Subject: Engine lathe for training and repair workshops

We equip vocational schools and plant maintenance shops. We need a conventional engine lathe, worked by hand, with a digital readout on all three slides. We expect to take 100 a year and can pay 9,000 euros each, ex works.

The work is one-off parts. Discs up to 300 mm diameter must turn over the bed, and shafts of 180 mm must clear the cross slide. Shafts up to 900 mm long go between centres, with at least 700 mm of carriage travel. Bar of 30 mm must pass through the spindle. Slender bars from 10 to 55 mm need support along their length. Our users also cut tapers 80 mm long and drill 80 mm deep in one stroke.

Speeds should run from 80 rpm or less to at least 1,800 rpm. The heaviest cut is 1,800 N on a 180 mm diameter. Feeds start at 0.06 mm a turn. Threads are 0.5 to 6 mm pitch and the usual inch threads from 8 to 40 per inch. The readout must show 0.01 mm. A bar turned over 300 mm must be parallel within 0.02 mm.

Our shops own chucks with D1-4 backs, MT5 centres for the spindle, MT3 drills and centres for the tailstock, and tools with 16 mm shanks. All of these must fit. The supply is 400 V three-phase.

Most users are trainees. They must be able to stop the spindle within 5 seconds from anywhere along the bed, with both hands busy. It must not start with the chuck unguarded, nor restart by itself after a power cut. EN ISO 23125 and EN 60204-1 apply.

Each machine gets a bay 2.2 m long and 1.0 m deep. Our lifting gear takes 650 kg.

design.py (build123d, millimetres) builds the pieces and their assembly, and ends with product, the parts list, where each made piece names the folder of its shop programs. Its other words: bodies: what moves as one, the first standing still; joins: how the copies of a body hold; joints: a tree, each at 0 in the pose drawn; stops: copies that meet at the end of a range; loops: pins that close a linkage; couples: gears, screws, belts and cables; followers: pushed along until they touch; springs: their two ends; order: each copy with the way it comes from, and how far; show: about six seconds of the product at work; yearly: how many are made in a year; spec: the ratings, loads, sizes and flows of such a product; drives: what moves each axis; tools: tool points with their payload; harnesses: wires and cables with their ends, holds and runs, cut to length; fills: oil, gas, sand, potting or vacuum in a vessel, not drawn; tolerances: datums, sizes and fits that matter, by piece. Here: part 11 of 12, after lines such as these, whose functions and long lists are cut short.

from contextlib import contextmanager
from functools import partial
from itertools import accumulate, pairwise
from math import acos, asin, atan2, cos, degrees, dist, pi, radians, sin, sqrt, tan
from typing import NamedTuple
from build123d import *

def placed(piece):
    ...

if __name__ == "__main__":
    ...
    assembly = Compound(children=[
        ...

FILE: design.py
        *placed("Din rail"),  # Din rail
        *placed("Contactor"),  # Contactor
        *placed("Motor breaker"),  # Motor breaker
        *placed("Fuse holder"),  # Fuse holder
        *placed("Safety relay"),  # Safety relay
        *placed("Terminal strip"),  # Terminal strip
        *placed("Transformer"),  # Transformer
        *placed("Isolator"),  # Isolator
        *placed("Isolator bezel"),  # Isolator bezel
        *placed("Isolator grip"),  # Isolator grip
        *placed("Gland"),  # Gland
        *placed("Small gland"),  # Small gland
        *placed("Large grommet"),  # Large grommet
        *placed("Gland nut"),  # Gland nut
        *placed("Scale socket"),  # Scale socket
        *placed("Supply socket"),  # Supply socket
        *placed("P clip"),  # P clip
        *placed("Tie mount"),  # Tie mount
        *placed("Hex bolt M12x70"),  # Hex bolt M12x70
        *placed("Button screw M4x6"),  # Button screw M4x6
        *placed("Dowel 6x20"),  # Dowel 6x20
        *placed("Button screw M8x16"),  # Button screw M8x16
        *placed("Cap screw M4x25"),  # Cap screw M4x25
        *placed("Dowel 8x20"),  # Dowel 8x20
        *placed("Dowel 6x30"),  # Dowel 6x30
        *placed("Dowel 8x60"),  # Dowel 8x60
        *placed("Button screw M6x8"),  # Button screw M6x8
        *placed("Button screw M5x10"),  # Button screw M5x10
        *placed("Cap screw M12x45"),  # Cap screw M12x45
        *placed("Cap screw M4x16"),  # Cap screw M4x16
        *placed("Cap screw M6x16"),  # Cap screw M6x16
        *placed("Bonded seal M8"),  # Bonded seal M8
        *placed("Cap screw M8x20"),  # Cap screw M8x20
        *placed("Cap screw M3x12"),  # Cap screw M3x12
        *placed("Bearing 6001 inner"),  # Bearing 6001 inner
        *placed("Bearing 6001 outer"),  # Bearing 6001 outer
        *placed("Key 6x6x36"),  # Key 6x6x36
        *placed("Key 4x4x25"),  # Key 4x4x25
        *placed("O-ring 19x1.5"),  # O-ring 19x1.5
        *placed("Button screw M4x10"),  # Button screw M4x10
        *placed("Set screw M6x10"),  # Set screw M6x10
        *placed("Bonded seal M12"),  # Bonded seal M12
        *placed("O-ring 9x1.5"),  # O-ring 9x1.5
        *placed("Dowel 8x10"),  # Dowel 8x10
        *placed("Bearing 6204 inner"),  # Bearing 6204 inner
        *placed("Bearing 6204 outer"),  # Bearing 6204 outer
        *placed("Key 5x5x45"),  # Key 5x5x45
        *placed("Circlip 35"),  # Circlip 35
        *placed("O-ring 44x1.5"),  # O-ring 44x1.5
        *placed("Cap screw M5x16"),  # Cap screw M5x16
        *placed("Circlip 12"),  # Circlip 12
        *placed("Key 8x7x16"),  # Key 8x7x16
        *placed("Circlip 75"),  # Circlip 75
        *placed("Bearing 30212 inner"),  # Bearing 30212 inner
        *placed("Bearing 30212 outer"),  # Bearing 30212 outer
        *placed("Cap screw M6x20"),  # Cap screw M6x20
        *placed("Bearing 30210 inner"),  # Bearing 30210 inner
        *placed("Bearing 30210 outer"),  # Bearing 30210 outer
        *placed("Button screw M3x6"),  # Button screw M3x6
        *placed("Dowel 4x12"),  # Dowel 4x12
        *placed("Dowel 4x24"),  # Dowel 4x24
        *placed("Set screw M8x8"),  # Set screw M8x8
        *placed("Hex bolt M10x30"),  # Hex bolt M10x30
        *placed("Hex bolt M8x25"),  # Hex bolt M8x25
        *placed("Cap screw M8x45"),  # Cap screw M8x45
        *placed("Dowel 12x100"),  # Dowel 12x100
        *placed("Cap screw M5x30"),  # Cap screw M5x30
        *placed("Set screw M4x6"),  # Set screw M4x6
        *placed("Bearing 51101 inner"),  # Bearing 51101 inner
        *placed("Bearing 51101 outer"),  # Bearing 51101 outer
        *placed("Cap screw M8x80"),  # Cap screw M8x80
        *placed("Nut M12"),  # Nut M12
        *placed("Nut M8"),  # Nut M8
        *placed("Set screw M8x40"),  # Set screw M8x40
        *placed("Nut M5"),  # Nut M5
    ])
